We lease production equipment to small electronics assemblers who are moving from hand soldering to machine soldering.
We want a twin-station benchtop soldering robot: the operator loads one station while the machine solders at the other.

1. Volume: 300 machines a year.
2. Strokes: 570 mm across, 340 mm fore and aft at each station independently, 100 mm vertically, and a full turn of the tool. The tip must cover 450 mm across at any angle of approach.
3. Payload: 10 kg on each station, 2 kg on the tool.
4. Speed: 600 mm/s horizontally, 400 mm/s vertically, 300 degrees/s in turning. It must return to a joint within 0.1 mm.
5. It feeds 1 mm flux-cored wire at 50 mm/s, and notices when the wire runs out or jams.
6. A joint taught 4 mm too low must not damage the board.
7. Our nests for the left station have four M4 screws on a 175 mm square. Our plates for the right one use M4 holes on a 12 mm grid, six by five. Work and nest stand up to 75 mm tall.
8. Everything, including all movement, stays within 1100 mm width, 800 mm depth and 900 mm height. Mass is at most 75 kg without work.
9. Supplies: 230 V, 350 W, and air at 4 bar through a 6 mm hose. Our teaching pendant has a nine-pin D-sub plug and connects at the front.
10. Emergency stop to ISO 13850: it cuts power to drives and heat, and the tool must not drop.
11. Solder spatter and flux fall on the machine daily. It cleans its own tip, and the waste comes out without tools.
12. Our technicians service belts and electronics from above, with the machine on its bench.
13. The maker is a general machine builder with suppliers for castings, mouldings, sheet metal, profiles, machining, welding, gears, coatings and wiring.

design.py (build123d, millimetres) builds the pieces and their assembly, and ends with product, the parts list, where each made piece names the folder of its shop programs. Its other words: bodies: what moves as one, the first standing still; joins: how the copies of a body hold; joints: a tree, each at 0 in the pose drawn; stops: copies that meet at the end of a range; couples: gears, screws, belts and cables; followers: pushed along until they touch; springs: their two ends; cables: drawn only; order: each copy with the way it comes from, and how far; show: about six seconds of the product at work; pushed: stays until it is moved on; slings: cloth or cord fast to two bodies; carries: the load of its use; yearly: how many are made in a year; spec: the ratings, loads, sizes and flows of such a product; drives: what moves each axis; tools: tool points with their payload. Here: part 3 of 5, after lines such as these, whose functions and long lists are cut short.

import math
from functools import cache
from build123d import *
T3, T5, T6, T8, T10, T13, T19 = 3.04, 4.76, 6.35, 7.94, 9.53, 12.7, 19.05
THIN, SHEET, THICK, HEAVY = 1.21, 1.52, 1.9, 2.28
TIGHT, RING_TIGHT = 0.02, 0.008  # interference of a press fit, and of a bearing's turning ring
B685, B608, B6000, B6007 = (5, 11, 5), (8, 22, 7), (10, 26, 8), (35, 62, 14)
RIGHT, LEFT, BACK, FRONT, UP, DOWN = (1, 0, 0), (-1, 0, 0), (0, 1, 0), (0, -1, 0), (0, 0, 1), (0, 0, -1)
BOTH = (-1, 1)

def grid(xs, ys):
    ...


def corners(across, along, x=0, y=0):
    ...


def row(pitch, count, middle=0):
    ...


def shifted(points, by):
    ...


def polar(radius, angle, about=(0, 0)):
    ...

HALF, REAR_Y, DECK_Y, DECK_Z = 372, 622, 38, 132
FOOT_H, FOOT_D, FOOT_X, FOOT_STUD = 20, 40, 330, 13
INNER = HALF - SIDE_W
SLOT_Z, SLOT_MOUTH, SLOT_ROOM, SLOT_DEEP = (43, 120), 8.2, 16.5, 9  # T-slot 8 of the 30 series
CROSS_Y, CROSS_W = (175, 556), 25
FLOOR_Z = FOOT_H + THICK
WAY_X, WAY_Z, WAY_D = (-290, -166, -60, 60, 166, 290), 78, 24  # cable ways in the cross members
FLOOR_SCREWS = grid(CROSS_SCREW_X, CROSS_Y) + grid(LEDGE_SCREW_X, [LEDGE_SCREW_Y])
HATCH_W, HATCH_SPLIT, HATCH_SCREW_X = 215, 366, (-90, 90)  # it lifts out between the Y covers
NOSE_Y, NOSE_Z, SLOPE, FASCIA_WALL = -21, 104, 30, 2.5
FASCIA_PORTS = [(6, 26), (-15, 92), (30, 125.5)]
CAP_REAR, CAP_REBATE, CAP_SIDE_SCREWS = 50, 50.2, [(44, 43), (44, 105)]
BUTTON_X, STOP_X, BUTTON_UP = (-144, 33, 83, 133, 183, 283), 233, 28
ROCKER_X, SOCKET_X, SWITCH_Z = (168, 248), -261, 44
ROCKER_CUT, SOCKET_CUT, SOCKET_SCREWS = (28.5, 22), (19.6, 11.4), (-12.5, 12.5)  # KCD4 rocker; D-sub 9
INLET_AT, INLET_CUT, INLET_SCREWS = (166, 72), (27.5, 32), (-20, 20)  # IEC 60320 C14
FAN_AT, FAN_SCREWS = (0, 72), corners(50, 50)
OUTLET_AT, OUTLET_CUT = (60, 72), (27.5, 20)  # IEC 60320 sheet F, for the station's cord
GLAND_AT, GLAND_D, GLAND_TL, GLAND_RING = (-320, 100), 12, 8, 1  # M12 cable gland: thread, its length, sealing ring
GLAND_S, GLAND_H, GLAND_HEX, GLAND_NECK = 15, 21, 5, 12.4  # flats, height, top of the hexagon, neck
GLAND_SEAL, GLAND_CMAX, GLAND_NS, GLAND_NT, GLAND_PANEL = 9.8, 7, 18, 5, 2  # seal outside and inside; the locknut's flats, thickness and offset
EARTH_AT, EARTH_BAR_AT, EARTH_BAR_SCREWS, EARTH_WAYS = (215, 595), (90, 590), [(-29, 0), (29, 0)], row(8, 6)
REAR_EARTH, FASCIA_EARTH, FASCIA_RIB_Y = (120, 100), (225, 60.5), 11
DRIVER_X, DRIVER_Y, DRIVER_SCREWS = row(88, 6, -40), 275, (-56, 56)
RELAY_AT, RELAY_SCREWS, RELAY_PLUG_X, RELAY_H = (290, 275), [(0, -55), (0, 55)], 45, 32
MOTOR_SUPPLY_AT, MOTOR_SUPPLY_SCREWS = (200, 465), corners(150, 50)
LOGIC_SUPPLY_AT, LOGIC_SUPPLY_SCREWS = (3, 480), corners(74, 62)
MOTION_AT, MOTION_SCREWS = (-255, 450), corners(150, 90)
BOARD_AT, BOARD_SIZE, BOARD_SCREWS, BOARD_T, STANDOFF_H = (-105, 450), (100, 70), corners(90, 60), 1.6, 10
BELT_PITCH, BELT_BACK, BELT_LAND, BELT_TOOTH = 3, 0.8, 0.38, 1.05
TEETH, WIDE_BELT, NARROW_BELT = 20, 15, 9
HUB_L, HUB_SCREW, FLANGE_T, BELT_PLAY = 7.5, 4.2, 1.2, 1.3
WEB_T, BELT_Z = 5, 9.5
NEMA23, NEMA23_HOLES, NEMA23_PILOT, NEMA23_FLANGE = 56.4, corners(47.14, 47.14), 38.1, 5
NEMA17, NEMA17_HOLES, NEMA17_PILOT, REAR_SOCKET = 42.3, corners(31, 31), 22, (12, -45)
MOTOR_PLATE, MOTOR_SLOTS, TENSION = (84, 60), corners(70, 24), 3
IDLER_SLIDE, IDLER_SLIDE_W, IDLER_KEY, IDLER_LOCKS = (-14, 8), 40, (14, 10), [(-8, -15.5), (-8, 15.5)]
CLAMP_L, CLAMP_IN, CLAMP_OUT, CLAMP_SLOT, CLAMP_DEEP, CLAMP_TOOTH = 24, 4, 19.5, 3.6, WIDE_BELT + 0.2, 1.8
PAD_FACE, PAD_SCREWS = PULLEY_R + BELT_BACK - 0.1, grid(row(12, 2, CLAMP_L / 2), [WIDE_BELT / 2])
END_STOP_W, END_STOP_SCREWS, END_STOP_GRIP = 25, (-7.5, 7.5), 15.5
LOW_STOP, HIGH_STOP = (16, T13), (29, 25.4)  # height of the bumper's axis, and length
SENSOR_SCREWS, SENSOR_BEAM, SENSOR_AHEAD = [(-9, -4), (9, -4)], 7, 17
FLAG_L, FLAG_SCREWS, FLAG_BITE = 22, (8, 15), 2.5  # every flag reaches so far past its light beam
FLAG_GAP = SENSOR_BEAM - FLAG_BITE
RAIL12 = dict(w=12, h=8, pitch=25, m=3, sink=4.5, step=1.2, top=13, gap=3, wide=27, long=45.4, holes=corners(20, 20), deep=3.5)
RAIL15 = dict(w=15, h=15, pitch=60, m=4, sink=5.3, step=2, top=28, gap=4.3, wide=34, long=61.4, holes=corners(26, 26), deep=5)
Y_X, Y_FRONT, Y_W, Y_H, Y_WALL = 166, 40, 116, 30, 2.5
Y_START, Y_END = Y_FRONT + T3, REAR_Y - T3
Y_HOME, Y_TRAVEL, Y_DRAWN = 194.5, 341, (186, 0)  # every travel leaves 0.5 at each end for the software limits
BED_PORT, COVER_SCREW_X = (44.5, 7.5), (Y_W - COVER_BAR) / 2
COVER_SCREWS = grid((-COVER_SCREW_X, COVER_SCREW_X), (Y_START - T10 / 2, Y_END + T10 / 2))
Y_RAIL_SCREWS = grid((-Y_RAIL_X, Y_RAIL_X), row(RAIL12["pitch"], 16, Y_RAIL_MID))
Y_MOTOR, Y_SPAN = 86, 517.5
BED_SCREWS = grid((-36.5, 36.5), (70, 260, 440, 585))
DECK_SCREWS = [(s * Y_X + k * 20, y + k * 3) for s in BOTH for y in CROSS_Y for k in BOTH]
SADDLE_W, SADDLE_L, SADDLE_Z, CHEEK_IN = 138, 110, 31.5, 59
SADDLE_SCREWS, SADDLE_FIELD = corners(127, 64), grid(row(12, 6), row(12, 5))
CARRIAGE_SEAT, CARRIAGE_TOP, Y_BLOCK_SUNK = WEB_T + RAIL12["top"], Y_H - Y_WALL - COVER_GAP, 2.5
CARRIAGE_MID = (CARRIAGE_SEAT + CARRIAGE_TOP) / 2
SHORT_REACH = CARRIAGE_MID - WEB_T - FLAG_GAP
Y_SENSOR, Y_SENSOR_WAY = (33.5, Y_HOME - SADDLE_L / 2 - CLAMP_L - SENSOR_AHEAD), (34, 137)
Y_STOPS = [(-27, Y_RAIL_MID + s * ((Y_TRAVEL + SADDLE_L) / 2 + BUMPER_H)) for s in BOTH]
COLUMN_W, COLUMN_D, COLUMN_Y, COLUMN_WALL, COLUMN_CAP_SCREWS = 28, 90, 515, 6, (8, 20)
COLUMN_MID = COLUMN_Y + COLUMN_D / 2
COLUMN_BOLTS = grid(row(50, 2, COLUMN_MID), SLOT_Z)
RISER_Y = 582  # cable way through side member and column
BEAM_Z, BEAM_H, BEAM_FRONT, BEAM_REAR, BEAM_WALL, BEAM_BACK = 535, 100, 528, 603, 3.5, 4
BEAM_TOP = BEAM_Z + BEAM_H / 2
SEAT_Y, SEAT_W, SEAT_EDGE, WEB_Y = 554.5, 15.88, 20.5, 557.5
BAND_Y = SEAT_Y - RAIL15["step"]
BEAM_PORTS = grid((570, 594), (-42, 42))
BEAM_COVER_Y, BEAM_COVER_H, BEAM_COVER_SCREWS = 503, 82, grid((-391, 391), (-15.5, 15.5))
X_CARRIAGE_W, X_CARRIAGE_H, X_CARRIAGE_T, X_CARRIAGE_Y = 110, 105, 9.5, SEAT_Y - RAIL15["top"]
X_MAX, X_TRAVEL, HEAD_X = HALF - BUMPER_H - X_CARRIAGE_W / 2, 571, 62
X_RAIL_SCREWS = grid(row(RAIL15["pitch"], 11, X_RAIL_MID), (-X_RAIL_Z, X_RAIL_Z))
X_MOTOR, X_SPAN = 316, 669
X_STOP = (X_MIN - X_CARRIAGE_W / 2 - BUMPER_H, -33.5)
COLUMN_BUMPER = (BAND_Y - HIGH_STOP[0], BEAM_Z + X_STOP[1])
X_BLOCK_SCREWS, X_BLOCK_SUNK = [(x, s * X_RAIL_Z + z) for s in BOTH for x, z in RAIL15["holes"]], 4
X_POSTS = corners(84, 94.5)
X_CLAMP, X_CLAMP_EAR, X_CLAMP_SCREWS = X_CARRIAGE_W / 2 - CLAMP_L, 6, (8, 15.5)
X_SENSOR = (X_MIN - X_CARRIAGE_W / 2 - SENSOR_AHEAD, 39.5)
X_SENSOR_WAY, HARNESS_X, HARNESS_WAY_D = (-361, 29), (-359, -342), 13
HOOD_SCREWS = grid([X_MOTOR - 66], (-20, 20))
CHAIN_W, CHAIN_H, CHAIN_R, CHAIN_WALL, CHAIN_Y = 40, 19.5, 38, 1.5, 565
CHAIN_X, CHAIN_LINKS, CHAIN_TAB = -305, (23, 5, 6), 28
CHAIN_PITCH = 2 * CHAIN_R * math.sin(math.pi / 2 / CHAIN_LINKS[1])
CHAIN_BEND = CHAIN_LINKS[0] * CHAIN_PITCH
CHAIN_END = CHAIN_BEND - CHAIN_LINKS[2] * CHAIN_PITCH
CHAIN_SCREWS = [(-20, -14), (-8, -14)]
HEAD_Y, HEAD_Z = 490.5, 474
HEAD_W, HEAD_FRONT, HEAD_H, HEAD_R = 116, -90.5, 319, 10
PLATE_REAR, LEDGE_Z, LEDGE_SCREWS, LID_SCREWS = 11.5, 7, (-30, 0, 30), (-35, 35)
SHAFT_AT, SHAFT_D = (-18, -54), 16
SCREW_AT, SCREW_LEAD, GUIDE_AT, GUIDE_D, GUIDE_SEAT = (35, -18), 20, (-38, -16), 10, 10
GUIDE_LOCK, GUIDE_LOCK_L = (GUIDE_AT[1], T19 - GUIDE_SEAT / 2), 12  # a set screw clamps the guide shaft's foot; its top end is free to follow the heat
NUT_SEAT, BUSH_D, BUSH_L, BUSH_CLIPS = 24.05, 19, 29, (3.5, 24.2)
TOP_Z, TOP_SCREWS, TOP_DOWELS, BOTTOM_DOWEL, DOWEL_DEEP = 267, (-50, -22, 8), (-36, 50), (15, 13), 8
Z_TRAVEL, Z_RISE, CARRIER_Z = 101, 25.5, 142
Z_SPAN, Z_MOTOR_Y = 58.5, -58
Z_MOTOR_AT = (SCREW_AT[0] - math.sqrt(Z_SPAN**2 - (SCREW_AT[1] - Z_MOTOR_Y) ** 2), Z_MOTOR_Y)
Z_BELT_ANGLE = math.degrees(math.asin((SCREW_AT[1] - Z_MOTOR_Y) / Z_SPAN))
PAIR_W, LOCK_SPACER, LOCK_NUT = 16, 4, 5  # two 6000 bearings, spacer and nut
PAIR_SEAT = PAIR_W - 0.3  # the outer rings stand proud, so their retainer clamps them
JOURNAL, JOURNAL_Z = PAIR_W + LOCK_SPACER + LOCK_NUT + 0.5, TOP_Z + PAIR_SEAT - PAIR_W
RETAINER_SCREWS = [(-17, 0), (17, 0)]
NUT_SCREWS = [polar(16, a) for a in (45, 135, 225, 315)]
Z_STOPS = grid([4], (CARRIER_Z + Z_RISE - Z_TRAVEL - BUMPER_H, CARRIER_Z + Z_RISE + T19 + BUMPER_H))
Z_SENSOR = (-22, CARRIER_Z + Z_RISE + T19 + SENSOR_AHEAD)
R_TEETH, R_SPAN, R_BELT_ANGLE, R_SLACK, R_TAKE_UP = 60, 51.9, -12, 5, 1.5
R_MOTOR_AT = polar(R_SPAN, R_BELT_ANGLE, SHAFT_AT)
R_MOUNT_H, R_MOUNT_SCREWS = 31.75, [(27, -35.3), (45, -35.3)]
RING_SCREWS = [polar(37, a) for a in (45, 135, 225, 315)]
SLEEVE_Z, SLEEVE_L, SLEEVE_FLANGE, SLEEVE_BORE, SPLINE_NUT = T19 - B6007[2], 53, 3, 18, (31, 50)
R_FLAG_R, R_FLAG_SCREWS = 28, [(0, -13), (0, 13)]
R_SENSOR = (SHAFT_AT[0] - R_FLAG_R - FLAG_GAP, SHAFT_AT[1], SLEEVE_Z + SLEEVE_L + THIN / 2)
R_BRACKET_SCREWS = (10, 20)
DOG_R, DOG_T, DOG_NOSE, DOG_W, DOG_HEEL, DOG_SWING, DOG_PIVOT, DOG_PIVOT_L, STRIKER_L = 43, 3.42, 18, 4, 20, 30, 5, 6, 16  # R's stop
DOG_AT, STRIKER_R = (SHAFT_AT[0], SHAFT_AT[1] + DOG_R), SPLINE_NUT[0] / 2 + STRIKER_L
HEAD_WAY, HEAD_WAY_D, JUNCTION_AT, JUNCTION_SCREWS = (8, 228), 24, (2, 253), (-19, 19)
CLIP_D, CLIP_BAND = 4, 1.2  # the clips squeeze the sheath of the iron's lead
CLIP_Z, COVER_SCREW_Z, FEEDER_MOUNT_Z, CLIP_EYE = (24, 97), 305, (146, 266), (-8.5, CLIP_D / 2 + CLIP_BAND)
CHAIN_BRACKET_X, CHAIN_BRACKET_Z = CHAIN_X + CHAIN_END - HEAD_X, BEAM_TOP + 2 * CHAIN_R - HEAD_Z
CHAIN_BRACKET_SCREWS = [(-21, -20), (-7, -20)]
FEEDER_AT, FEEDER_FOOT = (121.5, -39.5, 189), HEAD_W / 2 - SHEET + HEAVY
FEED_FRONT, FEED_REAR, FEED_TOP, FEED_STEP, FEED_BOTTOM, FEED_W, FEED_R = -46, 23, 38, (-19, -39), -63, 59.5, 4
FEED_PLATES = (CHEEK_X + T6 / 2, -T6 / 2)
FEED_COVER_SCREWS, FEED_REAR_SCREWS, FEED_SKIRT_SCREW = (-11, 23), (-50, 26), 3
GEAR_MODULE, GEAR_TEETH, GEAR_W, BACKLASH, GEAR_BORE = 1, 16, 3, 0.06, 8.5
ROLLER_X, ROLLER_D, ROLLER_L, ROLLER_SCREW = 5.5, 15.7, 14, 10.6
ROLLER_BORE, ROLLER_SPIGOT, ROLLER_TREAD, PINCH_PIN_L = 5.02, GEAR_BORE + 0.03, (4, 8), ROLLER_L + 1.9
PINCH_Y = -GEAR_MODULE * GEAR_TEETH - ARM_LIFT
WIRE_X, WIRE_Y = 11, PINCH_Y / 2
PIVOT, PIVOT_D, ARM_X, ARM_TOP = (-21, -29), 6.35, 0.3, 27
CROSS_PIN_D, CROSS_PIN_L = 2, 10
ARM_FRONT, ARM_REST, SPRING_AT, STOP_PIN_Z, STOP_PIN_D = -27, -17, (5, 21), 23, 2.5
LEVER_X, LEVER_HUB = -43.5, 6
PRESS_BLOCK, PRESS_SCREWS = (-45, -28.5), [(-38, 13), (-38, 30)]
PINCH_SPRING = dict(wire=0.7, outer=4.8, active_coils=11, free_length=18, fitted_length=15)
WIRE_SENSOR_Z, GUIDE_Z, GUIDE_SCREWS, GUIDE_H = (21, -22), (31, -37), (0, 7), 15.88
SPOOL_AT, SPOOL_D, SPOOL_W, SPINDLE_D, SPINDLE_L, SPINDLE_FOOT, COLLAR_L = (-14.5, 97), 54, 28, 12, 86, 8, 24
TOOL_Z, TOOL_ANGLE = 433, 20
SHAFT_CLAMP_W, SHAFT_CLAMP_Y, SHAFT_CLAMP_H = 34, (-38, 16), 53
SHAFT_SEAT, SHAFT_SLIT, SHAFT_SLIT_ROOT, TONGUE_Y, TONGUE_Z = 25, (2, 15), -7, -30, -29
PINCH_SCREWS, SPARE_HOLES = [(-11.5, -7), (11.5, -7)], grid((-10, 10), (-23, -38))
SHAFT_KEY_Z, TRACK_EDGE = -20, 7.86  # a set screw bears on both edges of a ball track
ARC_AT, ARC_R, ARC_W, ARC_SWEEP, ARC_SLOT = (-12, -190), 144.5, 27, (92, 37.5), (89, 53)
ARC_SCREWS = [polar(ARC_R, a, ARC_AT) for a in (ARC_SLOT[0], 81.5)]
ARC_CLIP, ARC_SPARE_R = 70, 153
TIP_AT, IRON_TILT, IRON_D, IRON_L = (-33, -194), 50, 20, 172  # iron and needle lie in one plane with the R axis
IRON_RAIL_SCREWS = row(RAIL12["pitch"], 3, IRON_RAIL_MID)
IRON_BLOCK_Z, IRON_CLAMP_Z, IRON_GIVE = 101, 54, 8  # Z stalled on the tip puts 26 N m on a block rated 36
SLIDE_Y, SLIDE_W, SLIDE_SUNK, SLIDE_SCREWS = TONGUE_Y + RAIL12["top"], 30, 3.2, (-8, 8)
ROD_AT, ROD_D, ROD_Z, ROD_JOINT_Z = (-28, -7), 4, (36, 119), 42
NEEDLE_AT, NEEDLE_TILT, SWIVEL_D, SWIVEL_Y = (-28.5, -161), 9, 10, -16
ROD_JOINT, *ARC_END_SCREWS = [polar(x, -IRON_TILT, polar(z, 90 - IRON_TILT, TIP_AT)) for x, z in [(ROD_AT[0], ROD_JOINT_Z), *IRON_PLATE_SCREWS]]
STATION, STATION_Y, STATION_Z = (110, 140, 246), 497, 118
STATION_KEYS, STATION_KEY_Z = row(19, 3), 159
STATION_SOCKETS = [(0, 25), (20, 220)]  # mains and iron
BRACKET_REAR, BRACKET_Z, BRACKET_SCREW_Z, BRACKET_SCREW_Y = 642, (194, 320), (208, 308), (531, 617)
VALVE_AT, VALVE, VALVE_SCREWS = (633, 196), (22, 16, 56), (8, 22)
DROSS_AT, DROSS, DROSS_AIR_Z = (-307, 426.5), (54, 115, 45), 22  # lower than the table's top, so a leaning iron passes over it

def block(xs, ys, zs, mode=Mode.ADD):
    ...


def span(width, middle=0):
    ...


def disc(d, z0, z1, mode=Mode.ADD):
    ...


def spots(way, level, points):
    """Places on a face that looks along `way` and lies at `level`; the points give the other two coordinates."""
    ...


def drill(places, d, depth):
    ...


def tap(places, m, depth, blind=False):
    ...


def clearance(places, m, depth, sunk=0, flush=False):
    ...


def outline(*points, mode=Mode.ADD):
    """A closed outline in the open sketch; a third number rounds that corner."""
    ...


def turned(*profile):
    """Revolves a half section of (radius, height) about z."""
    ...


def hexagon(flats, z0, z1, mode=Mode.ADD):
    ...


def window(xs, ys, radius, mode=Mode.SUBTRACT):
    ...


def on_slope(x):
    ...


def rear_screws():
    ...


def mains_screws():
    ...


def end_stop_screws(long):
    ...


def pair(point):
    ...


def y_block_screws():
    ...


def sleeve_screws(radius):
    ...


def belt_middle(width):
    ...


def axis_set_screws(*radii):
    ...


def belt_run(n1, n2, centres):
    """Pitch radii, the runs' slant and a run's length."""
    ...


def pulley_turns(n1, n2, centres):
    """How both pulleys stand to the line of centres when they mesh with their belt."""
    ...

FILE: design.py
def make_belt(n1, n2, centres, width):
    r1, r2, slant, run = belt_run(n1, n2, centres)
    wrap = r2 * (math.pi - 2 * slant)
    length = 2 * run + wrap + r1 * (math.pi + 2 * slant)

    def point(s, out):
        if s < run:
            return (r1 + out) * math.sin(slant) + s * math.cos(slant), (r1 + out) * math.cos(slant) - s * math.sin(slant)
        if s < run + wrap:
            return polar(r2 + out, 90 - math.degrees(slant + (s - run) / r2), (centres, 0))
        if s < 2 * run + wrap:
            x, y = point(min(2 * run + wrap - s, run - 1e-9), out)
            return x, -y
        return polar(r1 + out, math.degrees(slant - (s - 2 * run - wrap) / r1) - 90)

    tooth = [(-0.9, 0), (-0.5, BELT_TOOTH), (0.5, BELT_TOOTH), (0.9, 0)]
    a, b = point(0, BELT_BACK), point(run, BELT_BACK)
    with BuildPart() as belt:
        with BuildLine(Plane.XY.offset(-width / 2)) as back:
            Line(a, b)
            ThreePointArc(b, (centres + r2 + BELT_BACK, 0), (b[0], -b[1]))
            Line((b[0], -b[1]), (a[0], -a[1]))
            ThreePointArc((a[0], -a[1]), (-r1 - BELT_BACK, 0), a)
        teeth = [(*point((k + 0.5) * BELT_PITCH + u, 0.02 - BELT_LAND - h), -width / 2) for k in range(round(length / BELT_PITCH)) for u, h in tooth]
        extrude(Face(back.wire(), [Wire.make_polygon(teeth)]), width, dir=UP, clean=False)
    return belt.part


def make_home_sensor():
    with BuildPart() as sensor:
        block(span(25), (-7, 6.5), (0, 3))
        for s in BOTH:
            block(span(7), span(4, s * 4.5), (3, 14))
        clearance(spots(UP, 3, SENSOR_SCREWS), 3, 3)
    return sensor.part


def make_ball_screw():
    top, foot = JOURNAL_Z - T19, (B608[0] + RING_TIGHT) / 2
    with BuildPart() as screw:
        turned((0, -7), (3.6, -7), (foot, -6.6), (foot, 0), (6, 0), (6, top), (5, top), (5, top + JOURNAL), (4, top + JOURNAL), (4, top + 44.6), (3.6, top + 45), (0, top + 45))
        block((3.5, 5), span(8), (top + JOURNAL + 1, top + 45), Mode.SUBTRACT)
    return screw.part


def make_ball_nut():
    with BuildPart() as nut:
        with BuildSketch():
            Circle(20)
            Rectangle(40, 30, mode=Mode.INTERSECT)
        extrude(amount=10)
        disc(24, -30, 0)
        disc(12.1, -30, 10, Mode.SUBTRACT)
        clearance(spots(UP, 10, NUT_SCREWS), 4, 10)
    return nut.part


SPLINE_L = HEAD_Z + CARRIER_Z + T19 - PAIR_SEAT - TOOL_Z + SHAFT_SEAT


def make_spline_shaft():
    """z = 0 is the shoulder under its bearings."""
    r = SHAFT_D / 2
    with BuildPart() as shaft:
        turned((0, -SPLINE_L), (r - 0.6, -SPLINE_L), (r, 0.6 - SPLINE_L), (r, -1), (r - 1, 0), (5, 0), (5, JOURNAL), (0, JOURNAL))
        with Locations(*pair((r, 0))):
            disc(3, -SPLINE_L, -4, Mode.SUBTRACT)  # ball tracks
    return shaft.part


def make_spline_nut():
    with BuildPart() as nut:
        disc(SPLINE_NUT[0], 0, SPLINE_NUT[1])
        chamfer(nut.edges().filter_by(GeomType.CIRCLE), 0.6)
        disc(SHAFT_D + 0.1, 0, SPLINE_NUT[1], Mode.SUBTRACT)
        with Locations(*pair((SHAFT_D / 2, 0))):
            disc(2.9, 5, SPLINE_NUT[1] - 5)  # rows of balls
    return nut.part


def make_cable_chain():
    lower, bend, upper = CHAIN_LINKS
    pivots = [(k * CHAIN_PITCH, CHAIN_H / 2) for k in range(lower)]
    pivots += [polar(CHAIN_R, 180 * k / bend - 90, (CHAIN_BEND, CHAIN_H / 2 + CHAIN_R)) for k in range(bend)]
    pivots += [(CHAIN_BEND - k * CHAIN_PITCH, CHAIN_H / 2 + 2 * CHAIN_R) for k in range(upper + 1)]
    links = [Location(((a[0] + b[0]) / 2, (a[1] + b[1]) / 2), math.degrees(math.atan2(b[1] - a[1], b[0] - a[0]))) for a, b in zip(pivots, pivots[1:])]
    long, short, half = CHAIN_PITCH / 2 - 0.3, CHAIN_PITCH / 2 - 3.6, CHAIN_H / 2
    with BuildPart() as chain:
        with BuildSketch(Plane.XZ.offset(CHAIN_W / 2 - CHAIN_WALL), Plane.XZ.offset(-CHAIN_W / 2)):
            with Locations(*links):
                Polygon((-long, -half), (long, -half), (long, 0), (short, half), (-short, half), (-long, 0), align=None)
            with Locations(*pivots):
                Circle(5)
                Circle(2, mode=Mode.SUBTRACT)
        extrude(amount=CHAIN_WALL)
        with BuildSketch(Plane.XZ):
            with Locations(*links):
                with Locations((0, CHAIN_WALL / 2 - half)):
                    Rectangle(2 * long, CHAIN_WALL)
                with Locations((0, half - CHAIN_WALL / 2)):
                    Rectangle(2 * short, CHAIN_WALL)
            with Locations((5, 0), (CHAIN_END + 5, 2 * CHAIN_R)):  # end tabs
                Rectangle(CHAIN_TAB + 5, CHAIN_WALL, align=(Align.MAX, Align.MIN))
        extrude(amount=CHAIN_W / 2, both=True)
        for (x, z), y in grid([(0, 0), (CHAIN_END, 2 * CHAIN_R)], row(5, 6)):  # combs that the cables are tied to
            block(span(8, x - CHAIN_TAB), span(2, y), (z, z + CHAIN_WALL), Mode.SUBTRACT)
        clearance(spots(DOWN, 0, CHAIN_SCREWS) + spots(DOWN, 2 * CHAIN_R, shifted(CHAIN_SCREWS, (CHAIN_END, 0))), 3, CHAIN_WALL)
    return chain.part


def make_button_body():
    with BuildPart() as body:
        turned((0, -30), (8.5, -30), (8.5, -16), (9.5, -16), (9.5, 0), (11, 0), (11, 1.2), (10.2, 2), (7.35, 2), (7.35, 0), (8.2, 0), (8.2, -3.5), (0, -3.5))
        for x in row(4.75, 3):
            block(span(0.5, x), span(2.8), (-37, -30))
    return body.part


def make_button_cap():
    with BuildPart() as cap:
        turned((0, -3.5), (2, -3.5), (2, -1), (8.1, -1), (8.1, 0), (7.25, 0), (7.25, 2.3, 0.5), (0, 2.3))
    return cap.part


def make_stop_body():
    with BuildPart() as body:
        turned((0, -28), (7.5, -28), (7.5, -9.5), (8, -9.5), (8, 0), (10, 0), (10, 3.5, 1.2), (6.7, 3.5), (6.7, -2), (0, -2))
        for x, y in corners(6, 8):
            block(span(2.8, x), span(0.5, y), (-34, -28))
    return body.part


def make_stop_head():
    with BuildPart() as head:
        turned((0, 2), (6.6, 2), (6.6, 7.5), (14.5, 7.5, 1.5), (14.5, 20.5, 5), (0, 20.5))
        with BuildSketch(Plane.XY.offset(20.5)):  # arrows that show the way to turn
            for a in (0, 120, 240):
                SlotArc(Edge.make_three_point_arc(polar(7, a), polar(7, a + 35), polar(7, a + 70)), 1.2)
        extrude(amount=-0.5, mode=Mode.SUBTRACT)
    return head.part


def make_rocker_housing():
    long, wide = ROCKER_CUT
    with BuildPart() as housing:
        with BuildSketch():
            RectangleRounded(31, 25, 1)
        extrude(amount=2.2)
        with BuildSketch():
            RectangleRounded(long - 0.3, wide - 0.3, 1.7)
        extrude(amount=-17)
        with BuildSketch(Plane.XZ):  # snap wedges
            for s in BOTH:
                outline((s * (long / 2 - 0.2), -FASCIA_WALL), (s * (long / 2 + 0.5), -FASCIA_WALL - 0.2), (s * (long / 2 - 0.2), -11))
        extrude(amount=4.8, both=True)
        block(span(long - 5.5), span(wide - 4.5), (-5, 3), Mode.SUBTRACT)
        for x, y in corners(10, 11):
            block(span(0.8, x), span(6.3, y), (-26, -17))
    return housing.part


def make_rocker():
    half = ROCKER_CUT[0] / 2 - 2.9
    with BuildPart() as rocker:
        with BuildSketch(Plane.XZ):
            outline((-half, -5), (half, -5), (half, 6, 0.5), (0, 2.8, 8), (-half, 2.6))
        extrude(amount=ROCKER_CUT[1] / 2 - 2.35, both=True)
    return rocker.part


def make_socket_shell():
    with BuildPart() as shell:
        with BuildSketch():
            RectangleRounded(31, 12.6, 2)
        extrude(amount=1)
        with BuildSketch():
            RectangleRounded(SOCKET_CUT[0] - 0.4, SOCKET_CUT[1] - 0.6, 2)
        extrude(amount=-9)
        drill(spots(UP, 1, [(x, 0) for x in SOCKET_SCREWS]), 3.2, 1)
        block(span(14), span(6), (-9, 1), Mode.SUBTRACT)
    return shell.part


def make_socket_insert():
    with BuildPart() as insert:
        with BuildSketch(Plane.XY.offset(1)):
            outline((-8.5, 4, 2), (-7, -4, 2), (7, -4, 2), (8.5, 4, 2))
        extrude(amount=6)
        block(span(14), span(6), (-9, 1))
        block(span(17), span(8), (-12, -9))  # solder cups
        drill(spots(UP, 7, [(x, 1.42) for x in row(2.77, 5)] + [(x, -1.42) for x in row(2.77, 4)]), 1.2, 5)
    return insert.part


def make_jack_post():
    """The plug's 4-40 UNC locking screws go into two of these."""
    with BuildPart() as post:
        hexagon(4.75, 0, 5.8)
        disc(3, -8, 0)
        disc(2.85, 1, 5.8, Mode.SUBTRACT)
    return post.part


def make_mains_inlet():
    with BuildPart() as inlet:
        with BuildSketch():
            RectangleRounded(31, 36, 3)
            SlotOverall(50, 11)
        extrude(amount=3)
        with BuildSketch():
            RectangleRounded(INLET_CUT[0] - 0.4, INLET_CUT[1] - 0.4, 2)
        extrude(amount=-24)
        with BuildSketch(Plane.XY.offset(3)):
            outline((-12, -3), (12, -3), (12, 8), (7, 13), (-7, 13), (-12, 8))
        extrude(amount=-17, mode=Mode.SUBTRACT)
        for x, y in ((-7, 3), (0, 7), (7, 3)):
            block(span(2, x), span(4, y), (-30, 0))
        block(span(22), span(7, -10), (3, 3.6))  # fuse drawer
        clearance(spots(UP, 3, [(x, 0) for x in INLET_SCREWS]), 3, 3)
    return inlet.part


def make_mains_outlet():
    with BuildPart() as outlet:
        with BuildSketch():
            RectangleRounded(31, 24, 3)
            SlotOverall(50, 11)
        extrude(amount=3)
        with BuildSketch():
            RectangleRounded(OUTLET_CUT[0] - 0.4, OUTLET_CUT[1] - 0.4, 2)
        extrude(amount=-24)
        for x, y in ((-7, -2), (0, 2), (7, -2)):
            block(span(2, x), span(4, y), (-30, -24))
            block(span(2.4, x), span(4.5, y), (-14, 3), Mode.SUBTRACT)
        clearance(spots(UP, 3, [(x, 0) for x in INLET_SCREWS]), 3, 3)
    return outlet.part


def make_fan():
    with BuildPart() as fan:
        with BuildSketch():
            RectangleRounded(60, 60, 4)
            Circle(28.5, mode=Mode.SUBTRACT)
        extrude(amount=25)
        disc(31, 0, 23)
        with PolarLocations(22, 3):
            Box(15, 3, 3, align=(Align.CENTER, Align.CENTER, Align.MIN))
        with Locations((0, 0, 14)):
            with PolarLocations(20.5, 7):
                Box(13, 1, 17, rotation=(35, 0, 0))
        tap(spots(DOWN, 0, FAN_SCREWS), 4, 25)
    return fan.part


def gland_hexagon(s, z, h):
    with BuildPart() as flats:
        with Locations((0, 0, z)):
            Cylinder(0.578 * s, h, align=(Align.CENTER, Align.CENTER, Align.MIN))
        chamfer(flats.faces().sort_by(Axis.Z)[-1].edges(), 0.05 * s)
        with BuildSketch(Plane.XY.offset(z)):
            RegularPolygon(s / 2, 6, major_radius=False)
        extrude(amount=h, mode=Mode.INTERSECT)
    return flats.part


def make_gland_body():
    r, top, end = GLAND_D / 2, 0.66 * GLAND_H, GLAND_RING - GLAND_TL
    with BuildPart() as body:
        add(gland_hexagon(GLAND_S, GLAND_RING, GLAND_HEX - GLAND_RING))
        with BuildSketch(Plane.XZ):  # entry thread below, neck for the dome nut above
            Polygon((0, end), (r - 0.7, end), (r, end + 0.7), (r, GLAND_RING + 0.5), (GLAND_NECK / 2, GLAND_RING + 0.5), (GLAND_NECK / 2, top), (0, top), align=None)
        revolve(axis=Axis.Z)
        with BuildSketch(Plane.XZ):  # cable bore, and the pocket of the seal
            Polygon((0, -GLAND_TL - 1), (GLAND_CMAX / 2 + 0.4, -GLAND_TL - 1), (GLAND_CMAX / 2 + 0.4, GLAND_HEX), (GLAND_SEAL / 2, GLAND_HEX), (GLAND_SEAL / 2, top + 1), (0, top + 1), align=None)
        revolve(axis=Axis.Z, mode=Mode.SUBTRACT)
    return body.part


def make_gland_seal():
    with BuildPart() as seal:
        with BuildSketch(Plane.XZ):
            Polygon((GLAND_CMAX / 2, GLAND_HEX), (GLAND_SEAL / 2 - 0.05, GLAND_HEX), (GLAND_SEAL / 2 - 0.05, 0.7 * GLAND_H), (GLAND_CMAX / 2 + 0.6, 0.93 * GLAND_H), (GLAND_CMAX / 2, 0.93 * GLAND_H), align=None)
        revolve(axis=Axis.Z)
        with BuildSketch():  # the sealing ring under the hexagon
            Circle(GLAND_S / 2)
            Circle(GLAND_D / 2 + 0.1, mode=Mode.SUBTRACT)
        extrude(amount=GLAND_RING)
    return seal.part

def make_gland_dome_nut():
    low, mouth = GLAND_HEX + 1, GLAND_CMAX / 2 + 0.7
    with BuildPart() as nut:
        add(gland_hexagon(GLAND_S, low, 0.64 * GLAND_H - low))
        with BuildSketch(Plane.XZ):  # the rounded dome
            with BuildLine():
                Polyline((0, low), (0.48 * GLAND_S, low), (0.48 * GLAND_S, 0.7 * GLAND_H))
                RadiusArc((0.48 * GLAND_S, 0.7 * GLAND_H), (mouth + 0.5, GLAND_H), -0.42 * GLAND_S)
                Polyline((mouth + 0.5, GLAND_H), (0, GLAND_H), (0, low))
            make_face()
        revolve(axis=Axis.Z)
        with BuildSketch(Plane.XZ):  # thread, then the cone that squeezes the seal
            Polygon((0, low - 1), (GLAND_NECK / 2 + 0.05, low - 1), (GLAND_NECK / 2 + 0.05, 0.67 * GLAND_H), (GLAND_SEAL / 2, 0.7 * GLAND_H + 0.1), (mouth, 0.93 * GLAND_H), (mouth, GLAND_H + 1), (0, GLAND_H + 1), align=None)
        revolve(axis=Axis.Z, mode=Mode.SUBTRACT)
    return nut.part


def make_gland_locknut():
    with BuildPart() as nut:
        add(gland_hexagon(GLAND_NS, GLAND_PANEL, GLAND_NT), rotation=(180, 0, 0))
        Cylinder(GLAND_D / 2 + 0.05, 4 * GLAND_H, mode=Mode.SUBTRACT)
    return nut.part


def make_cable_bush(hole, length):
    r = hole / 2
    with BuildPart() as bush:
        turned((r - 0.7, -length), (r, -length), (r, 0), (r + 1.5, 0), (r + 1.5, 1.2), (r - 0.7, 1.2, 1))
    return bush.part


def make_earth_tag():
    with BuildPart() as tag:
        disc(9, 0, 0.8)
        block((-10, 0), span(4), (0, 0.8))
        block((-17, -9), span(4.5), (0, 4.5))
        disc(4.3, 0, 1, Mode.SUBTRACT)
    return tag.part


def make_earth_bar():
    with BuildPart() as bar:
        block(span(68), span(9), (0, 6))
        drill(spots(UP, 6, grid(EARTH_WAYS, [0])), 3.5, 4)
        clearance(spots(UP, 6, EARTH_BAR_SCREWS), 4, 6)
    return bar.part


def make_supply(long, wide, screws, m, terminals):
    with BuildPart() as supply:
        block(span(long), span(wide), (0, 30))
        block((long / 2 - 17, long / 2), span(wide - 3), (12, 30), Mode.SUBTRACT)
        for y in row(9.5, terminals):
            block((long / 2 - 14, long / 2 - 3), span(8, y), (12, 20))
        for x in row(8, 7, -12):
            block(span(3, x), span(wide - 24), (29, 30), Mode.SUBTRACT)
        tap(spots(DOWN, 0, screws), m, 5)
    return supply.part


def make_stepper_driver():
    with BuildPart() as driver:
        block(span(75.5), span(118), (0, 4))
        block((-37.75, 27), span(102), (4, 34))
        for ys in ((-46, -6), (2, 44)):  # signal plug; supply and motor plug
            block((27, 37.75), ys, (10, 24))
        clearance(spots(UP, 4, [(0, y) for y in DRIVER_SCREWS]), 4, 4)
    return driver.part


def make_safety_relay():
    with BuildPart() as relay:
        block(span(112), span(99), (0, 22.5))
        block(span(20), span(120), (0, 2))
        for s in BOTH:  # 24 V terminals on the left, mains on the right
            block(span(14, s * RELAY_PLUG_X), span(84), (22.5, RELAY_H))
        clearance(spots(UP, 2, RELAY_SCREWS), 4, 2)
    return relay.part


def make_motion_controller():
    with BuildPart() as unit:
        block(span(160), span(110), (0, 2))
        block(span(138), span(90), (2, 28))
        for s in BOTH:
            for x in row(44, 3):
                block(span(38, x), (s * 45, s * 55), (6, 20))
        clearance(spots(UP, 2, MOTION_SCREWS), 4, 2)
    return unit.part


def make_station_case():
    """The front lies on y = 0 and the right side on x = half its width."""
    wide, deep, high = STATION
    with BuildPart() as case:
        with BuildSketch(Plane.XZ.offset(-2)):
            window(span(wide), (0, high), 2, Mode.ADD)
        extrude(amount=2 - deep)
        with Locations(*spots(FRONT, 2, station_screws())):
            disc(5, 0, 3)
        with Locations(*spots(BACK, deep, STATION_SOCKETS)):
            disc(18, 0, 5)
        tap(spots(RIGHT, wide / 2, [(BRACKET_SCREW_Y[1] - STATION_Y, z - STATION_Z) for z in BRACKET_SCREW_Z]), 4, 11)
    return case.part


def station_screws():
    return grid(span(STATION[0] - 10), (5, STATION_KEY_Z, STATION[2] - 5))


def make_station_panel():
    with BuildPart() as panel:
        with BuildSketch(Plane.XZ):
            window(span(STATION[0]), (0, STATION[2]), 2, Mode.ADD)
        extrude(amount=-2)
        drill(spots(FRONT, 0, station_screws()), 5, 2)
    return panel.part


def make_station_tile(wide, high, proud):
    with BuildPart() as tile:
        with BuildSketch(Plane.XZ):
            RectangleRounded(wide, high, 2)
        extrude(amount=proud)
    return tile.part


def make_air_valve():
    wide, deep, high = VALVE
    with BuildPart() as valve:
        block((-wide, 0), span(deep), (0, high))
        block((-wide - 3, -wide), span(deep - 4), (30, high - 4))  # coil plug
        tap(spots(DOWN, 0, [(-wide / 2, 0)]) + spots(UP, high, [(-wide / 2, 0)]), 5, 5)
        clearance(spots(RIGHT, 0, [(0, z) for z in VALVE_SCREWS]), 3, wide)
    return valve.part


def make_fitting(tube):
    """Straight push-in fitting with an M5 thread."""
    with BuildPart() as body:
        hexagon(tube + 6, 0, 4)
        disc(tube + 5.8, 4, 15)
        disc(5, -4, 0)
        disc(3.05, -4, 4, Mode.SUBTRACT)
        disc(tube, 4, 15, Mode.SUBTRACT)
        disc(tube + 2, 11, 15, Mode.SUBTRACT)
        disc(tube + 3.2, 11, 12, Mode.SUBTRACT)
    return body.part


def make_fitting_collar():
    with BuildPart() as collar:
        turned((3.05, 11), (4.6, 11), (4.6, 12), (4, 12), (4, 15), (6.5, 15), (6.5, 19, 1), (3.05, 19))
    return collar.part


def make_junction_block():
    with BuildPart() as body:
        block(span(45), span(12), (0, 3))
        block(span(31), span(12), (3, 18))
        drill(spots(FRONT, -6, grid(row(3.5, 8), (6, 12))), 2.4, 5)
        clearance(spots(UP, 3, [(x, 0) for x in JUNCTION_SCREWS]), 3, 3)
    return body.part


def make_wire_bush():
    with BuildPart() as bush:
        hexagon(8, 0, 3)
        turned((0.8, -7), (2.5, -7), (2.5, 3), (3.5, 3), (2, 8), (0.8, 8))
        disc(1.6, 0, 3, Mode.SUBTRACT)
    return bush.part


def make_wire_sensor():
    with BuildPart() as sensor:
        block((0, GUIDE_H), (WIRE_Y - 4.5, 11), span(8))
        drill(spots(UP, 4, [(WIRE_X, WIRE_Y)]), 2, 8)
        clearance(spots(RIGHT, GUIDE_H, [(y, 0) for y in GUIDE_SCREWS]), 3, GUIDE_H)
    return sensor.part


def make_spool():
    bore, rim = SPINDLE_D / 2 + 0.15, SPOOL_D / 2
    with BuildPart() as spool:
        turned((bore, 0), (rim, 0, 1), (rim, 5), (12, 5), (12, SPOOL_W - 5), (rim, SPOOL_W - 5), (rim, SPOOL_W, 1), (bore, SPOOL_W))
    return spool.part


def make_lead_clip():
    with BuildPart() as clip:
        with BuildSketch(Plane.XZ):
            window((-5, 10), (0, 2.4), 0.3, Mode.ADD)
            with Locations(CLIP_EYE):
                Circle(CLIP_D / 2 + CLIP_BAND)
            window((-9, -4), (0, 2.4), 0.3, Mode.ADD)
            with Locations(CLIP_EYE):
                Circle(CLIP_D / 2, mode=Mode.SUBTRACT)
            window((5, 11), (-1, 3), 0.3)
        extrude(amount=5, both=True)
        clearance(spots(UP, 2.4, [(0, 0)]), 4, 2.4)
    return clip.part


def make_shoulder_screw(length):
    with BuildPart() as screw:
        turned((0, -8), (2, -8), (2, 0), (2.5, 0), (2.5, length), (4.5, length), (4.5, length + 4, 0.4), (0, length + 4))
        hexagon(2.5, length + 2, length + 4, Mode.SUBTRACT)
    return screw.part


def make_iron_handle():
    r = IRON_D / 2
    with BuildPart() as handle:
        turned((0, 44), (5.5, 44), (5.5, 48), (4.5, 48), (4.5, 51), (r - 1, 51), (r, 52), (r, IRON_L - 22), (5, IRON_L - 16), (3.5, IRON_L), (0, IRON_L))
    return handle.part


def make_iron_sleeve():
    """The sleeve nut draws the tip's shank against the heater."""
    with BuildPart() as sleeve:
        turned((2.5, 20), (4.2, 20), (4.2, 41), (7, 42), (7, 51), (4.5, 51), (4.5, 48), (5.5, 48), (5.5, 44), (3.25, 44), (3.25, 22), (2.5, 22))
    return sleeve.part


def make_iron_tip():
    with BuildPart() as tip:
        turned((0, 0), (0.6, 0), (2.2, 10), (3.8, 13), (3.8, 20), (2.5, 20), (2.5, 22), (3.25, 22), (3.25, 44), (0, 44))
    return tip.part


def make_needle():
    """z = 0 lies in its swivel."""
    with BuildPart() as needle:
        turned((0.6, -27), (1, -27), (1, -12), (ROD_D / 2, -10), (ROD_D / 2, 26), (3.5, 28), (3.5, 48), (4.5, 48), (4.5, 58), (1.5, 58), (1.5, 50), (0.6, 48))
    return needle.part


# ---------------------------------------------------------------- places

Y_UNITS = [Pos(s * Y_X, 0, DECK_Z) for s in BOTH]
SADDLES = [unit * Pos(0, Y_HOME + drawn, 0) for unit, drawn in zip(Y_UNITS, Y_DRAWN)]
BEAM = Pos(0, 0, BEAM_Z)
CARRIAGE = Pos(HEAD_X, X_CARRIAGE_Y, BEAM_Z)
HEAD = Pos(HEAD_X, HEAD_Y, HEAD_Z)
FEEDER = HEAD * Pos(FEEDER_AT)
TOOL = HEAD * Pos(*SHAFT_AT, TOOL_Z - HEAD_Z) * Rot(0, 0, TOOL_ANGLE)
ON_IRON = Pos(TIP_AT[0], 0, TIP_AT[1]) * Rot(0, IRON_TILT, 0)
IRON = TOOL * ON_IRON
NEEDLE = TOOL * Pos(NEEDLE_AT[0], 0, NEEDLE_AT[1]) * Rot(0, NEEDLE_TILT, 0)
STATION_FRONT = Pos(-HALF - COLUMN_W - STATION[0] / 2, STATION_Y, STATION_Z)
DROSS_BOX = Pos(*DROSS_AT, DECK_Z)
BLOW_START = DROSS_BOX * Pos(0, -DROSS[1] / 2 - 2, DROSS_AIR_Z)
FLIP, QUARTER = Rot(180, 0, 0), Rot(0, 0, 90)


def on(frames, *places):
    """Each place in each of the frames."""
    listed = lambda v: v if isinstance(v, list) else [v]
    return [frame * place for frame in listed(frames) for group in places for place in listed(group)]


def facing(ends, angle):
    return [ends[0] * Rot(0, 0, angle), ends[1] * Rot(0, 0, angle + 180)]


def lift(z):
    return Pos(0, 0, z)


# The three long belt drives (Y1, Y2, X): the motor's axis on the web's face, x toward the idler
Y_DRIVE, X_DRIVE = Pos(0, Y_MOTOR, WEB_T) * QUARTER, Plane((X_MOTOR, WEB_Y, 0), x_dir=LEFT, z_dir=FRONT).location
DRIVES = on(Y_UNITS, Y_DRIVE) + [BEAM * X_DRIVE]
IDLERS = [drive * Pos(centres, 0, 0) for drive, centres in zip(DRIVES, (Y_SPAN, Y_SPAN, X_SPAN))]
AXIS_MOTORS = on(DRIVES[:2], lift(-WEB_T)) + on(DRIVES[2], lift(-WEB_T) * Rot(0, 0, 180))
AXIS_PULLEYS = on(DRIVES, lift(BELT_Z))
BELT_CLAMPS = on(SADDLES, Pos(0, -SADDLE_L / 2, WEB_T + BELT_Z - WIDE_BELT / 2) * Rot(0, 0, -90))
BELT_CLAMPS += on(spots(FRONT, WEB_Y - BELT_Z + WIDE_BELT / 2, [(HEAD_X - X_CLAMP, BEAM_Z)]), Rot(0, 0, 180))
Z_MOTOR = HEAD * Pos(*Z_MOTOR_AT, TOP_Z + T19)
Z_TURNS = [Rot(0, 0, Z_BELT_ANGLE + a + turn) for a, turn in zip(pulley_turns(TEETH, TEETH, Z_SPAN), (180, 270))]
Z_PULLEYS = [HEAD * Pos(*at, JOURNAL_Z + JOURNAL) * turn for at, turn in zip((Z_MOTOR_AT, SCREW_AT), Z_TURNS)]
R_MOTOR = HEAD * Pos(*R_MOTOR_AT, T19 + R_MOUNT_H)
R_ANGLES = [R_BELT_ANGLE + a + turn for a, turn in zip(pulley_turns(R_TEETH, TEETH, R_SPAN), (234, 180))]
R_TURNS, R_HOME = [Rot(0, 0, a) for a in R_ANGLES], 180 - R_ANGLES[0]
SLEEVE = HEAD * Pos(*SHAFT_AT, SLEEVE_Z) * R_TURNS[0]
R_PINION = HEAD * Pos(*R_MOTOR_AT, T19 + 2 * belt_middle(NARROW_BELT)) * R_TURNS[1] * FLIP
DOG = HEAD * Pos(*DOG_AT, T19)
CARRIER_TOP = HEAD * lift(CARRIER_Z + T19)
JOURNALS = [HEAD * Pos(*SCREW_AT, JOURNAL_Z), CARRIER_TOP * Pos(*SHAFT_AT, -PAIR_SEAT)]
RETAINERS = [JOURNALS[0] * FLIP, JOURNALS[1] * lift(PAIR_W)]
ROLLERS = [FEEDER * place * Rot(0, 0, turn) for place, turn in zip(spots(RIGHT, ROLLER_X, [(0, 0), (PINCH_Y, 0)]), (90, 180 / GEAR_TEETH))]
Y_SENSOR_SEAT, X_SENSOR_SEAT, Z_SENSOR_SEAT = Pos(*Y_SENSOR, WEB_T) * QUARTER, spots(FRONT, BAND_Y, [X_SENSOR])[0], spots(FRONT, 0, [Z_SENSOR])[0] * QUARTER
SENSORS = on(Y_UNITS, Y_SENSOR_SEAT) + [BEAM * X_SENSOR_SEAT] + on(HEAD, Z_SENSOR_SEAT, spots(RIGHT, R_SENSOR[0], [R_SENSOR[1:]]))
FLAGS = on(SADDLES, Plane((Y_SENSOR[0], -SADDLE_L / 2 - CLAMP_L, CARRIAGE_MID), x_dir=LEFT, z_dir=FRONT).location) + [CARRIER_TOP * Pos(Z_SENSOR[0], -FLAG_GAP - SHORT_REACH)]
FLAGS += [CARRIAGE * Plane((-X_CARRIAGE_W / 2, -X_CARRIAGE_T / 2, X_SENSOR[1]), x_dir=DOWN, z_dir=LEFT).location]
COLUMN_CAPS = [Pos(x, COLUMN_MID, BEAM_TOP) for x in (-HALF - COLUMN_W, HALF)]
END_PLATES = on(Y_UNITS, Pos(0, Y_START, 0) * Rot(90, 0, 0), Pos(0, Y_END, 0) * Rot(0, 0, 180) * Rot(90, 0, 0))
BUTTONS, STOP = [on_slope(x) for x in BUTTON_X], on_slope(STOP_X)
ROCKERS = spots(FRONT, 0, [(x, SWITCH_Z) for x in ROCKER_X])
SOCKET = spots(FRONT, 0, [(SOCKET_X, SWITCH_Z)])
MAINS = on(spots(BACK, REAR_Y + SHEET, [INLET_AT, OUTLET_AT]), Rot(0, 0, 180))
GLAND = spots(BACK, REAR_Y + SHEET, [GLAND_AT])[0]
EARTH_TAGS = spots(UP, FLOOR_Z, [EARTH_AT]) + spots(FRONT, REAR_Y, [REAR_EARTH]) + spots(BACK, CROSS_Y[1] + CROSS_W / 2, [REAR_EARTH]) + spots(BACK, FASCIA_RIB_Y, [FASCIA_EARTH])
FEET = spots(UP, FOOT_H, grid((-FOOT_X, FOOT_X), CROSS_Y))
LOW_STOPS = on(Y_UNITS, facing(spots(UP, WEB_T, Y_STOPS), 90)) + on(HEAD, facing(spots(FRONT, 0, Z_STOPS), 90))
HIGH_STOPS = on(BEAM, spots(FRONT, BAND_Y, [X_STOP]))
END_STOPS = grid(LOW_STOPS, [LOW_STOP]) + grid(HIGH_STOPS, [HIGH_STOP])  # Y1, Y2, Z, X; X's right bumper sits in the column
BUMPERS = [place * spots(RIGHT, 0, [(0, axis)])[0] for place, (axis, _) in END_STOPS] + spots(LEFT, HALF, [COLUMN_BUMPER])
AIR_VALVE = Pos(-HALF, *VALVE_AT)
FITTINGS = on(AIR_VALVE, spots(DOWN, 0, [(-VALVE[0] / 2, 0)]), spots(UP, VALVE[2], [(-VALVE[0] / 2, 0)])) + on(DROSS_BOX, spots(FRONT, -DROSS[1] / 2, [(0, DROSS_AIR_Z)]))
OUTLET = on(FEEDER, spots(DOWN, GUIDE_Z[1] - T8 / 2, [(WIRE_X, WIRE_Y)]))
SPINDLE = on(FEEDER, spots(FRONT, FEED_REAR, [SPOOL_AT]))[0]
COLLAR = SPINDLE * lift(SPINDLE_FOOT + SPOOL_W + 0.4) * QUARTER
JUNCTION = HEAD * spots(FRONT, 0, [JUNCTION_AT])[0]
CHAIN = Pos(CHAIN_X, CHAIN_Y, BEAM_TOP)
SWIVELS = on(IRON, spots(BACK, SWIVEL_Y, [(ROD_AT[0], ROD_JOINT_Z)])) + on(NEEDLE, spots(BACK, SWIVEL_Y, [(0, 0)]))
LINK_ANGLE = math.degrees(math.atan2(ROD_JOINT[1] - NEEDLE_AT[1], ROD_JOINT[0] - NEEDLE_AT[0]))
IRON_RAIL = IRON * Plane((0, TONGUE_Y, 0), x_dir=UP, z_dir=BACK).location
LEAD_CLIPS = on(HEAD, spots(RIGHT, HEAD_W / 2, grid([T10 / 2], CLIP_Z))) + on(TOOL, spots(FRONT, TONGUE_Y, [polar(ARC_R, ARC_CLIP, ARC_AT)])[0] * Rot(0, 0, ARC_CLIP + 90))


def both_sides(x, points):
    return spots(LEFT, -x, points) + spots(RIGHT, x, points)


BASE_BUSHES = [place for y in CROSS_Y for place in spots(FRONT, y - CROSS_W / 2, [(x, WAY_Z) for x in WAY_X])]
BASE_BUSHES += [spots((-s, 0, 0), s * INNER, [(RISER_Y, WAY_Z)])[0] for s in BOTH]
SENSOR_BUSHES = on(Y_UNITS, spots(UP, WEB_T, [Y_SENSOR_WAY])) + on(BEAM, spots(FRONT, BAND_Y, [X_SENSOR_WAY]))
SMALL_NUTS = spots(FRONT, REAR_Y, mains_screws()) + on(CHAIN, spots(DOWN, 2 * CHAIN_R - THICK, shifted(CHAIN_SCREWS, (CHAIN_END, 0)))) + on(SENSORS[4], spots(DOWN, -THICK, SENSOR_SCREWS))
BALL_BUSH = HEAD * Pos(*GUIDE_AT, CARRIER_Z + T19 - BUSH_CLIPS[1])
CROSS_PINS = on(FEEDER, spots(FRONT, PIVOT[0] - CROSS_PIN_L / 2, [(SPRING_AT[0], PIVOT[1])]), spots(DOWN, PIVOT[1] - CROSS_PIN_L / 2, [(LEVER_X + T13 / 2, PIVOT[0])]))

# Each kind of screw: its standard, and where the heads bear. Idler screws, set screws, lock nuts and all screws that travel get medium threadlocker.
SCREWS = {
    "Cross member screw": ("ISO4762 M5x20", both_sides(HALF - SLOT_DEEP, grid(CROSS_Y, SLOT_Z))),
    "Deck screw": ("ISO10642 M5x16", spots(UP, DECK_Z, DECK_SCREWS)),
    "Hatch screw": ("ISO10642 M5x16", spots(UP, DECK_Z, grid(HATCH_SCREW_X, CROSS_Y))),
    "End cap screw": ("ISO4762 M4x12", both_sides(HALF - 4.4, FASCIA_PORTS + CAP_SIDE_SCREWS)),
    "Floor screw": ("ISO7380 M4x10", spots(DOWN, FOOT_H, FLOOR_SCREWS)),
    "Rear panel screw": ("ISO7380 M4x10", spots(BACK, REAR_Y + SHEET, rear_screws())),
    "Fan screw": ("ISO7380 M4x10", spots(BACK, REAR_Y + SHEET, shifted(FAN_SCREWS, FAN_AT))),
    "Inlet screw": ("ISO7380 M3x8", on(MAINS, spots(UP, 3, [(x, 0) for x in INLET_SCREWS]))),
    "Driver screw": ("ISO7380 M4x8", spots(UP, FLOOR_Z + 4, shifted(grid(DRIVER_X, DRIVER_SCREWS), (0, DRIVER_Y)))),
    "Controller screw": ("ISO7380 M4x6", spots(UP, FLOOR_Z + 2, shifted(MOTION_SCREWS, MOTION_AT))),
    "Relay screw": ("ISO7380 M4x6", spots(UP, FLOOR_Z + 2, shifted(RELAY_SCREWS, RELAY_AT))),
    "Motor supply screw": ("ISO10644 M4x6", spots(DOWN, FOOT_H, shifted(MOTOR_SUPPLY_SCREWS, MOTOR_SUPPLY_AT))),  # may enter 4 at most
    "Logic supply screw": ("ISO10644 M3x4", spots(DOWN, FOOT_H, shifted(LOGIC_SUPPLY_SCREWS, LOGIC_SUPPLY_AT))),  # may enter 2 at most
    "Board screw": ("ISO7380 M3x6", spots(UP, FOOT_H + STANDOFF_H + BOARD_T, shifted(BOARD_SCREWS, BOARD_AT))),
    "Earth screw": ("ISO7380 M4x6", on(EARTH_TAGS, lift(1.3))),
    "Earth bar screw": ("ISO7380 M4x10", spots(UP, FLOOR_Z + 6, shifted(EARTH_BAR_SCREWS, EARTH_BAR_AT))),
    "Bed screw": ("ISO7380 M4x10", on(Y_UNITS, spots(UP, WEB_T, BED_SCREWS))),
    "Y rail screw": ("ISO4762 M3x8", on(Y_UNITS, spots(UP, WEB_T + RAIL12["h"] - RAIL12["sink"], Y_RAIL_SCREWS))),
    "Y block screw": ("ISO7380 M3x8", on(SADDLES, spots(UP, CARRIAGE_TOP - Y_BLOCK_SUNK, y_block_screws()))),
    "Y clamp screw": ("ISO4762 M3x35", on(FLAGS[:2], spots(UP, THIN, grid(FLAG_SCREWS, [0])))),
    "Pad screw": ("ISO4026 M3x6", on(BELT_CLAMPS, spots(BACK, PAD_FACE + THICK + 6, PAD_SCREWS))),  # 0.2 N m each squeeze the belt into the grooves with 660 N
    "End plate screw": ("ISO7380 M4x16", on(END_PLATES, spots(UP, T10, pair(BED_PORT)))),
    "Y cover screw": ("ISO7380 M4x20", on(Y_UNITS, spots(UP, Y_H, COVER_SCREWS))),
    "Table screw": ("ISO10642 M4x25", on(SADDLES[0], spots(UP, SADDLE_Z + T6 + T10, SADDLE_SCREWS))),
    "Saddle screw": ("ISO10642 M4x16", on(SADDLES[1], spots(UP, SADDLE_Z + T6, SADDLE_SCREWS))),
    "Motor screw": ("ISO4762 M5x10", on(AXIS_MOTORS + [Z_MOTOR], spots(DOWN, -NEMA23_FLANGE, NEMA23_HOLES))),
    "Tension screw": ("ISO10644 M4x12", on(IDLERS, spots(UP, 0, IDLER_LOCKS)) + on(Z_MOTOR, spots(UP, T6, MOTOR_SLOTS))),
    "Pulley set screw": ("ISO4026 M3x4", on(AXIS_PULLEYS, axis_set_screws(7.5, 8)) + on(Z_PULLEYS, spots(RIGHT, 7.5, [(0, HUB_SCREW)])) + on(R_PINION, spots(RIGHT, 6, [(0, HUB_SCREW)]))),
    "Idler screw": ("ISO7380 M5x30", on(IDLERS, lift(2 * BELT_Z))),
    "End stop screw": ("ISO4762 M4x20", [screw for place, (_, long) in END_STOPS for screw in on(place, spots(UP, END_STOP_GRIP, end_stop_screws(long)))]),
    "Sensor screw": ("ISO7380 M3x6", on(SENSORS[:4], spots(UP, 3, SENSOR_SCREWS))),
    "R sensor screw": ("ISO7380 M3x8", on(SENSORS[4], spots(UP, 3, SENSOR_SCREWS))),
    "Flag screw": ("ISO7380 M3x6", on(FLAGS[2:], spots(UP, THIN, [(x, 0) for x in FLAG_SCREWS])) + on(SLEEVE, spots(UP, SLEEVE_L + THIN, R_FLAG_SCREWS))),
    "Column bolt": ("ISO4762 M6x14", both_sides(HALF + COLUMN_WALL, COLUMN_BOLTS)),
    "Beam bolt": ("ISO4762 M5x20", on(BEAM, both_sides(HALF + COLUMN_WALL, BEAM_PORTS))),
    "Column cap screw": ("ISO10642 M3x10", on(COLUMN_CAPS, spots(UP, T3, [(x, 0) for x in COLUMN_CAP_SCREWS]))),
    "X rail screw": ("ISO4762 M4x16", on(BEAM, spots(FRONT, SEAT_Y - RAIL15["h"] + RAIL15["sink"], X_RAIL_SCREWS))),
    "X block screw": ("ISO4762 M4x10", on(CARRIAGE, spots(FRONT, X_BLOCK_SUNK - X_CARRIAGE_T, X_BLOCK_SCREWS))),
    "X clamp screw": ("ISO4762 M3x12", on(CARRIAGE, spots(LEFT, -X_CARRIAGE_W / 2 - X_CLAMP_EAR, [(-X_CARRIAGE_T / 2, -z) for z in X_CLAMP_SCREWS]))),
    "Beam cover screw": ("ISO7380 M4x20", on(BEAM, spots(FRONT, BEAM_COVER_Y, BEAM_COVER_SCREWS))),
    "Hood screw": ("ISO7380 M4x6", on(BEAM, spots(BACK, BEAM_REAR + SHEET, HOOD_SCREWS))),
    "Chain screw": ("ISO7380 M3x5", on(CHAIN, spots(UP, CHAIN_WALL, CHAIN_SCREWS), spots(UP, 2 * CHAIN_R + CHAIN_WALL, shifted(CHAIN_SCREWS, (CHAIN_END, 0))))),
    "Chain bracket screw": ("ISO7380 M4x10", on(HEAD, spots(BACK, T10 + THICK, shifted(CHAIN_BRACKET_SCREWS, (CHAIN_BRACKET_X, CHAIN_BRACKET_Z))))),
    "Back plate screw": ("ISO4762 M5x16", on(HEAD, spots(FRONT, 5.3, shifted(X_POSTS, (0, BEAM_Z - HEAD_Z))))),
    "Bottom plate screw": ("ISO4762 M4x12", on(HEAD, spots(DOWN, 4.2, [(x, T10 / 2) for x in LEDGE_SCREWS]))),
    "Top plate screw": ("ISO4762 M5x20", on(HEAD, spots(BACK, T10, [(x, TOP_Z + T19 / 2) for x in TOP_SCREWS]))),
    "Guide set screw": (f"ISO4026 M4x{GUIDE_LOCK_L}", on(HEAD, spots(LEFT, GUIDE_AT[0] - GUIDE_D / 2 - GUIDE_LOCK_L, [GUIDE_LOCK]))),
    "Retainer screw": ("ISO7380 M3x8", on(RETAINERS, spots(UP, THICK, RETAINER_SCREWS))),
    "Ring screw": ("ISO7380 M3x8", on(HEAD, spots(UP, T19 + THICK, shifted(RING_SCREWS, SHAFT_AT)))),
    "Ball nut screw": ("ISO4762 M4x20", on(CARRIER_TOP, spots(UP, 10, shifted(NUT_SCREWS, SCREW_AT)))),
    "Sleeve set screw": ("ISO4026 M4x6", on(SLEEVE, sleeve_screws(SPLINE_NUT[0] / 2 + 6)[0])),
    "Striker screw": (f"ISO4026 M4x{STRIKER_L}", on(SLEEVE, sleeve_screws(STRIKER_R)[1])),
    "R motor screw": ("ISO7380 M3x10", on(R_MOTOR, spots(DOWN, -T6, NEMA17_HOLES))),
    "R mount screw": ("ISO10644 M4x40", on(HEAD, spots(UP, T19 + R_MOUNT_H, R_MOUNT_SCREWS))),
    "R bracket screw": ("ISO7380 M3x8", on(HEAD, spots(FRONT, -THICK, [(R_SENSOR[0] + x, R_SENSOR[2]) for x in R_BRACKET_SCREWS]))),
    "Junction screw": ("ISO7380 M3x8", on(JUNCTION, spots(UP, 3, [(x, 0) for x in JUNCTION_SCREWS]))),
    "Lid screw": ("ISO10642 M4x12", on(HEAD, spots(UP, HEAD_H, [(x, T10 / 2) for x in LID_SCREWS]))),
    "Head cover screw": ("ISO7380 M4x8", on(HEAD, spots(LEFT, -HEAD_W / 2, grid([T10 / 2], CLIP_Z)), both_sides(HEAD_W / 2, [(T10 / 2, COVER_SCREW_Z)]))),
    "Clip screw": ("ISO7380 M4x10", on(LEAD_CLIPS[:2], lift(2.4))),
    "Arc clip screw": ("ISO7380 M4x14", on(LEAD_CLIPS[2], lift(2.4))),
    "Feeder mount screw": ("ISO7380 M4x12", on(HEAD, spots(RIGHT, FEEDER_FOOT + T3, [(T10 / 2, z) for z in FEEDER_MOUNT_Z]))),
    "Feeder plate screw": ("ISO7380 M3x10", on(FEEDER, spots(BACK, FEED_REAR + T3, grid(FEED_PLATES, FEED_REAR_SCREWS)))),
    "Feed motor screw": ("ISO10642 M3x10", on(FEEDER, spots(RIGHT, 0, NEMA17_HOLES))),
    "Feeder cover screw": ("ISO7380 M3x6", on(FEEDER, spots(FRONT, FEED_FRONT, grid(FEED_PLATES, FEED_COVER_SCREWS)), spots(DOWN, FEED_BOTTOM, [(x, FEED_SKIRT_SCREW) for x in FEED_PLATES]))),
    "Guide screw": ("ISO4762 M3x20", on(FEEDER, spots(RIGHT, GUIDE_H, grid(GUIDE_SCREWS, WIRE_SENSOR_Z + GUIDE_Z)))),
    "Pressure block screw": ("ISO4762 M3x14", on(FEEDER, spots(RIGHT, T13 - 3.3, PRESS_SCREWS))),
    "Pressure screw": ("ISO4026 M6x6", on(FEEDER, spots(FRONT, ARM_FRONT + 3 - PINCH_SPRING["fitted_length"] - 6, [SPRING_AT]))),
    "Roller set screw": ("ISO4026 M3x4", on(ROLLERS[0], spots(RIGHT, 6, [(0, ROLLER_SCREW)]))),

    "Pinch pin screw": ("ISO7380 M3x20", [ROLLERS[1] * lift(PINCH_PIN_L - 0.2)]),
    "Spindle screw": ("ISO7380 M5x12", [SPINDLE * lift(-T3) * FLIP]),
    "Collar set screw": ("ISO4026 M3x4", on(COLLAR, spots(RIGHT, SPINDLE_D / 2 - 0.03 + 4, [(0, COLLAR_L / 2)]))),
    "Shaft clamp screw": ("ISO4762 M3x16", on(TOOL, spots(LEFT, 8 - SHAFT_CLAMP_W / 2, PINCH_SCREWS))),
    "Shaft set screw": ("ISO4026 M5x8", on(TOOL, spots(LEFT, -TRACK_EDGE - 8, [(0, SHAFT_KEY_Z)]))),
    "Arc screw": ("ISO10644 M4x14", on(TOOL, spots(BACK, TONGUE_Y + T6, ARC_END_SCREWS + ARC_SCREWS))),
    "Iron rail screw": ("ISO4762 M3x8", on(IRON_RAIL, spots(UP, RAIL12["h"] - RAIL12["sink"], [(z, 0) for z in IRON_RAIL_SCREWS]))),
    "Iron block screw": ("ISO4762 M3x6", on(IRON_RAIL, spots(UP, RAIL12["top"] + T6 - SLIDE_SUNK, shifted(RAIL12["holes"], (IRON_BLOCK_Z, 0))))),
    "Iron slide screw": ("ISO7380 M3x16", on(IRON, spots(DOWN, IRON_CLAMP_Z, [(x, SLIDE_Y + T6 / 2) for x in SLIDE_SCREWS]))),
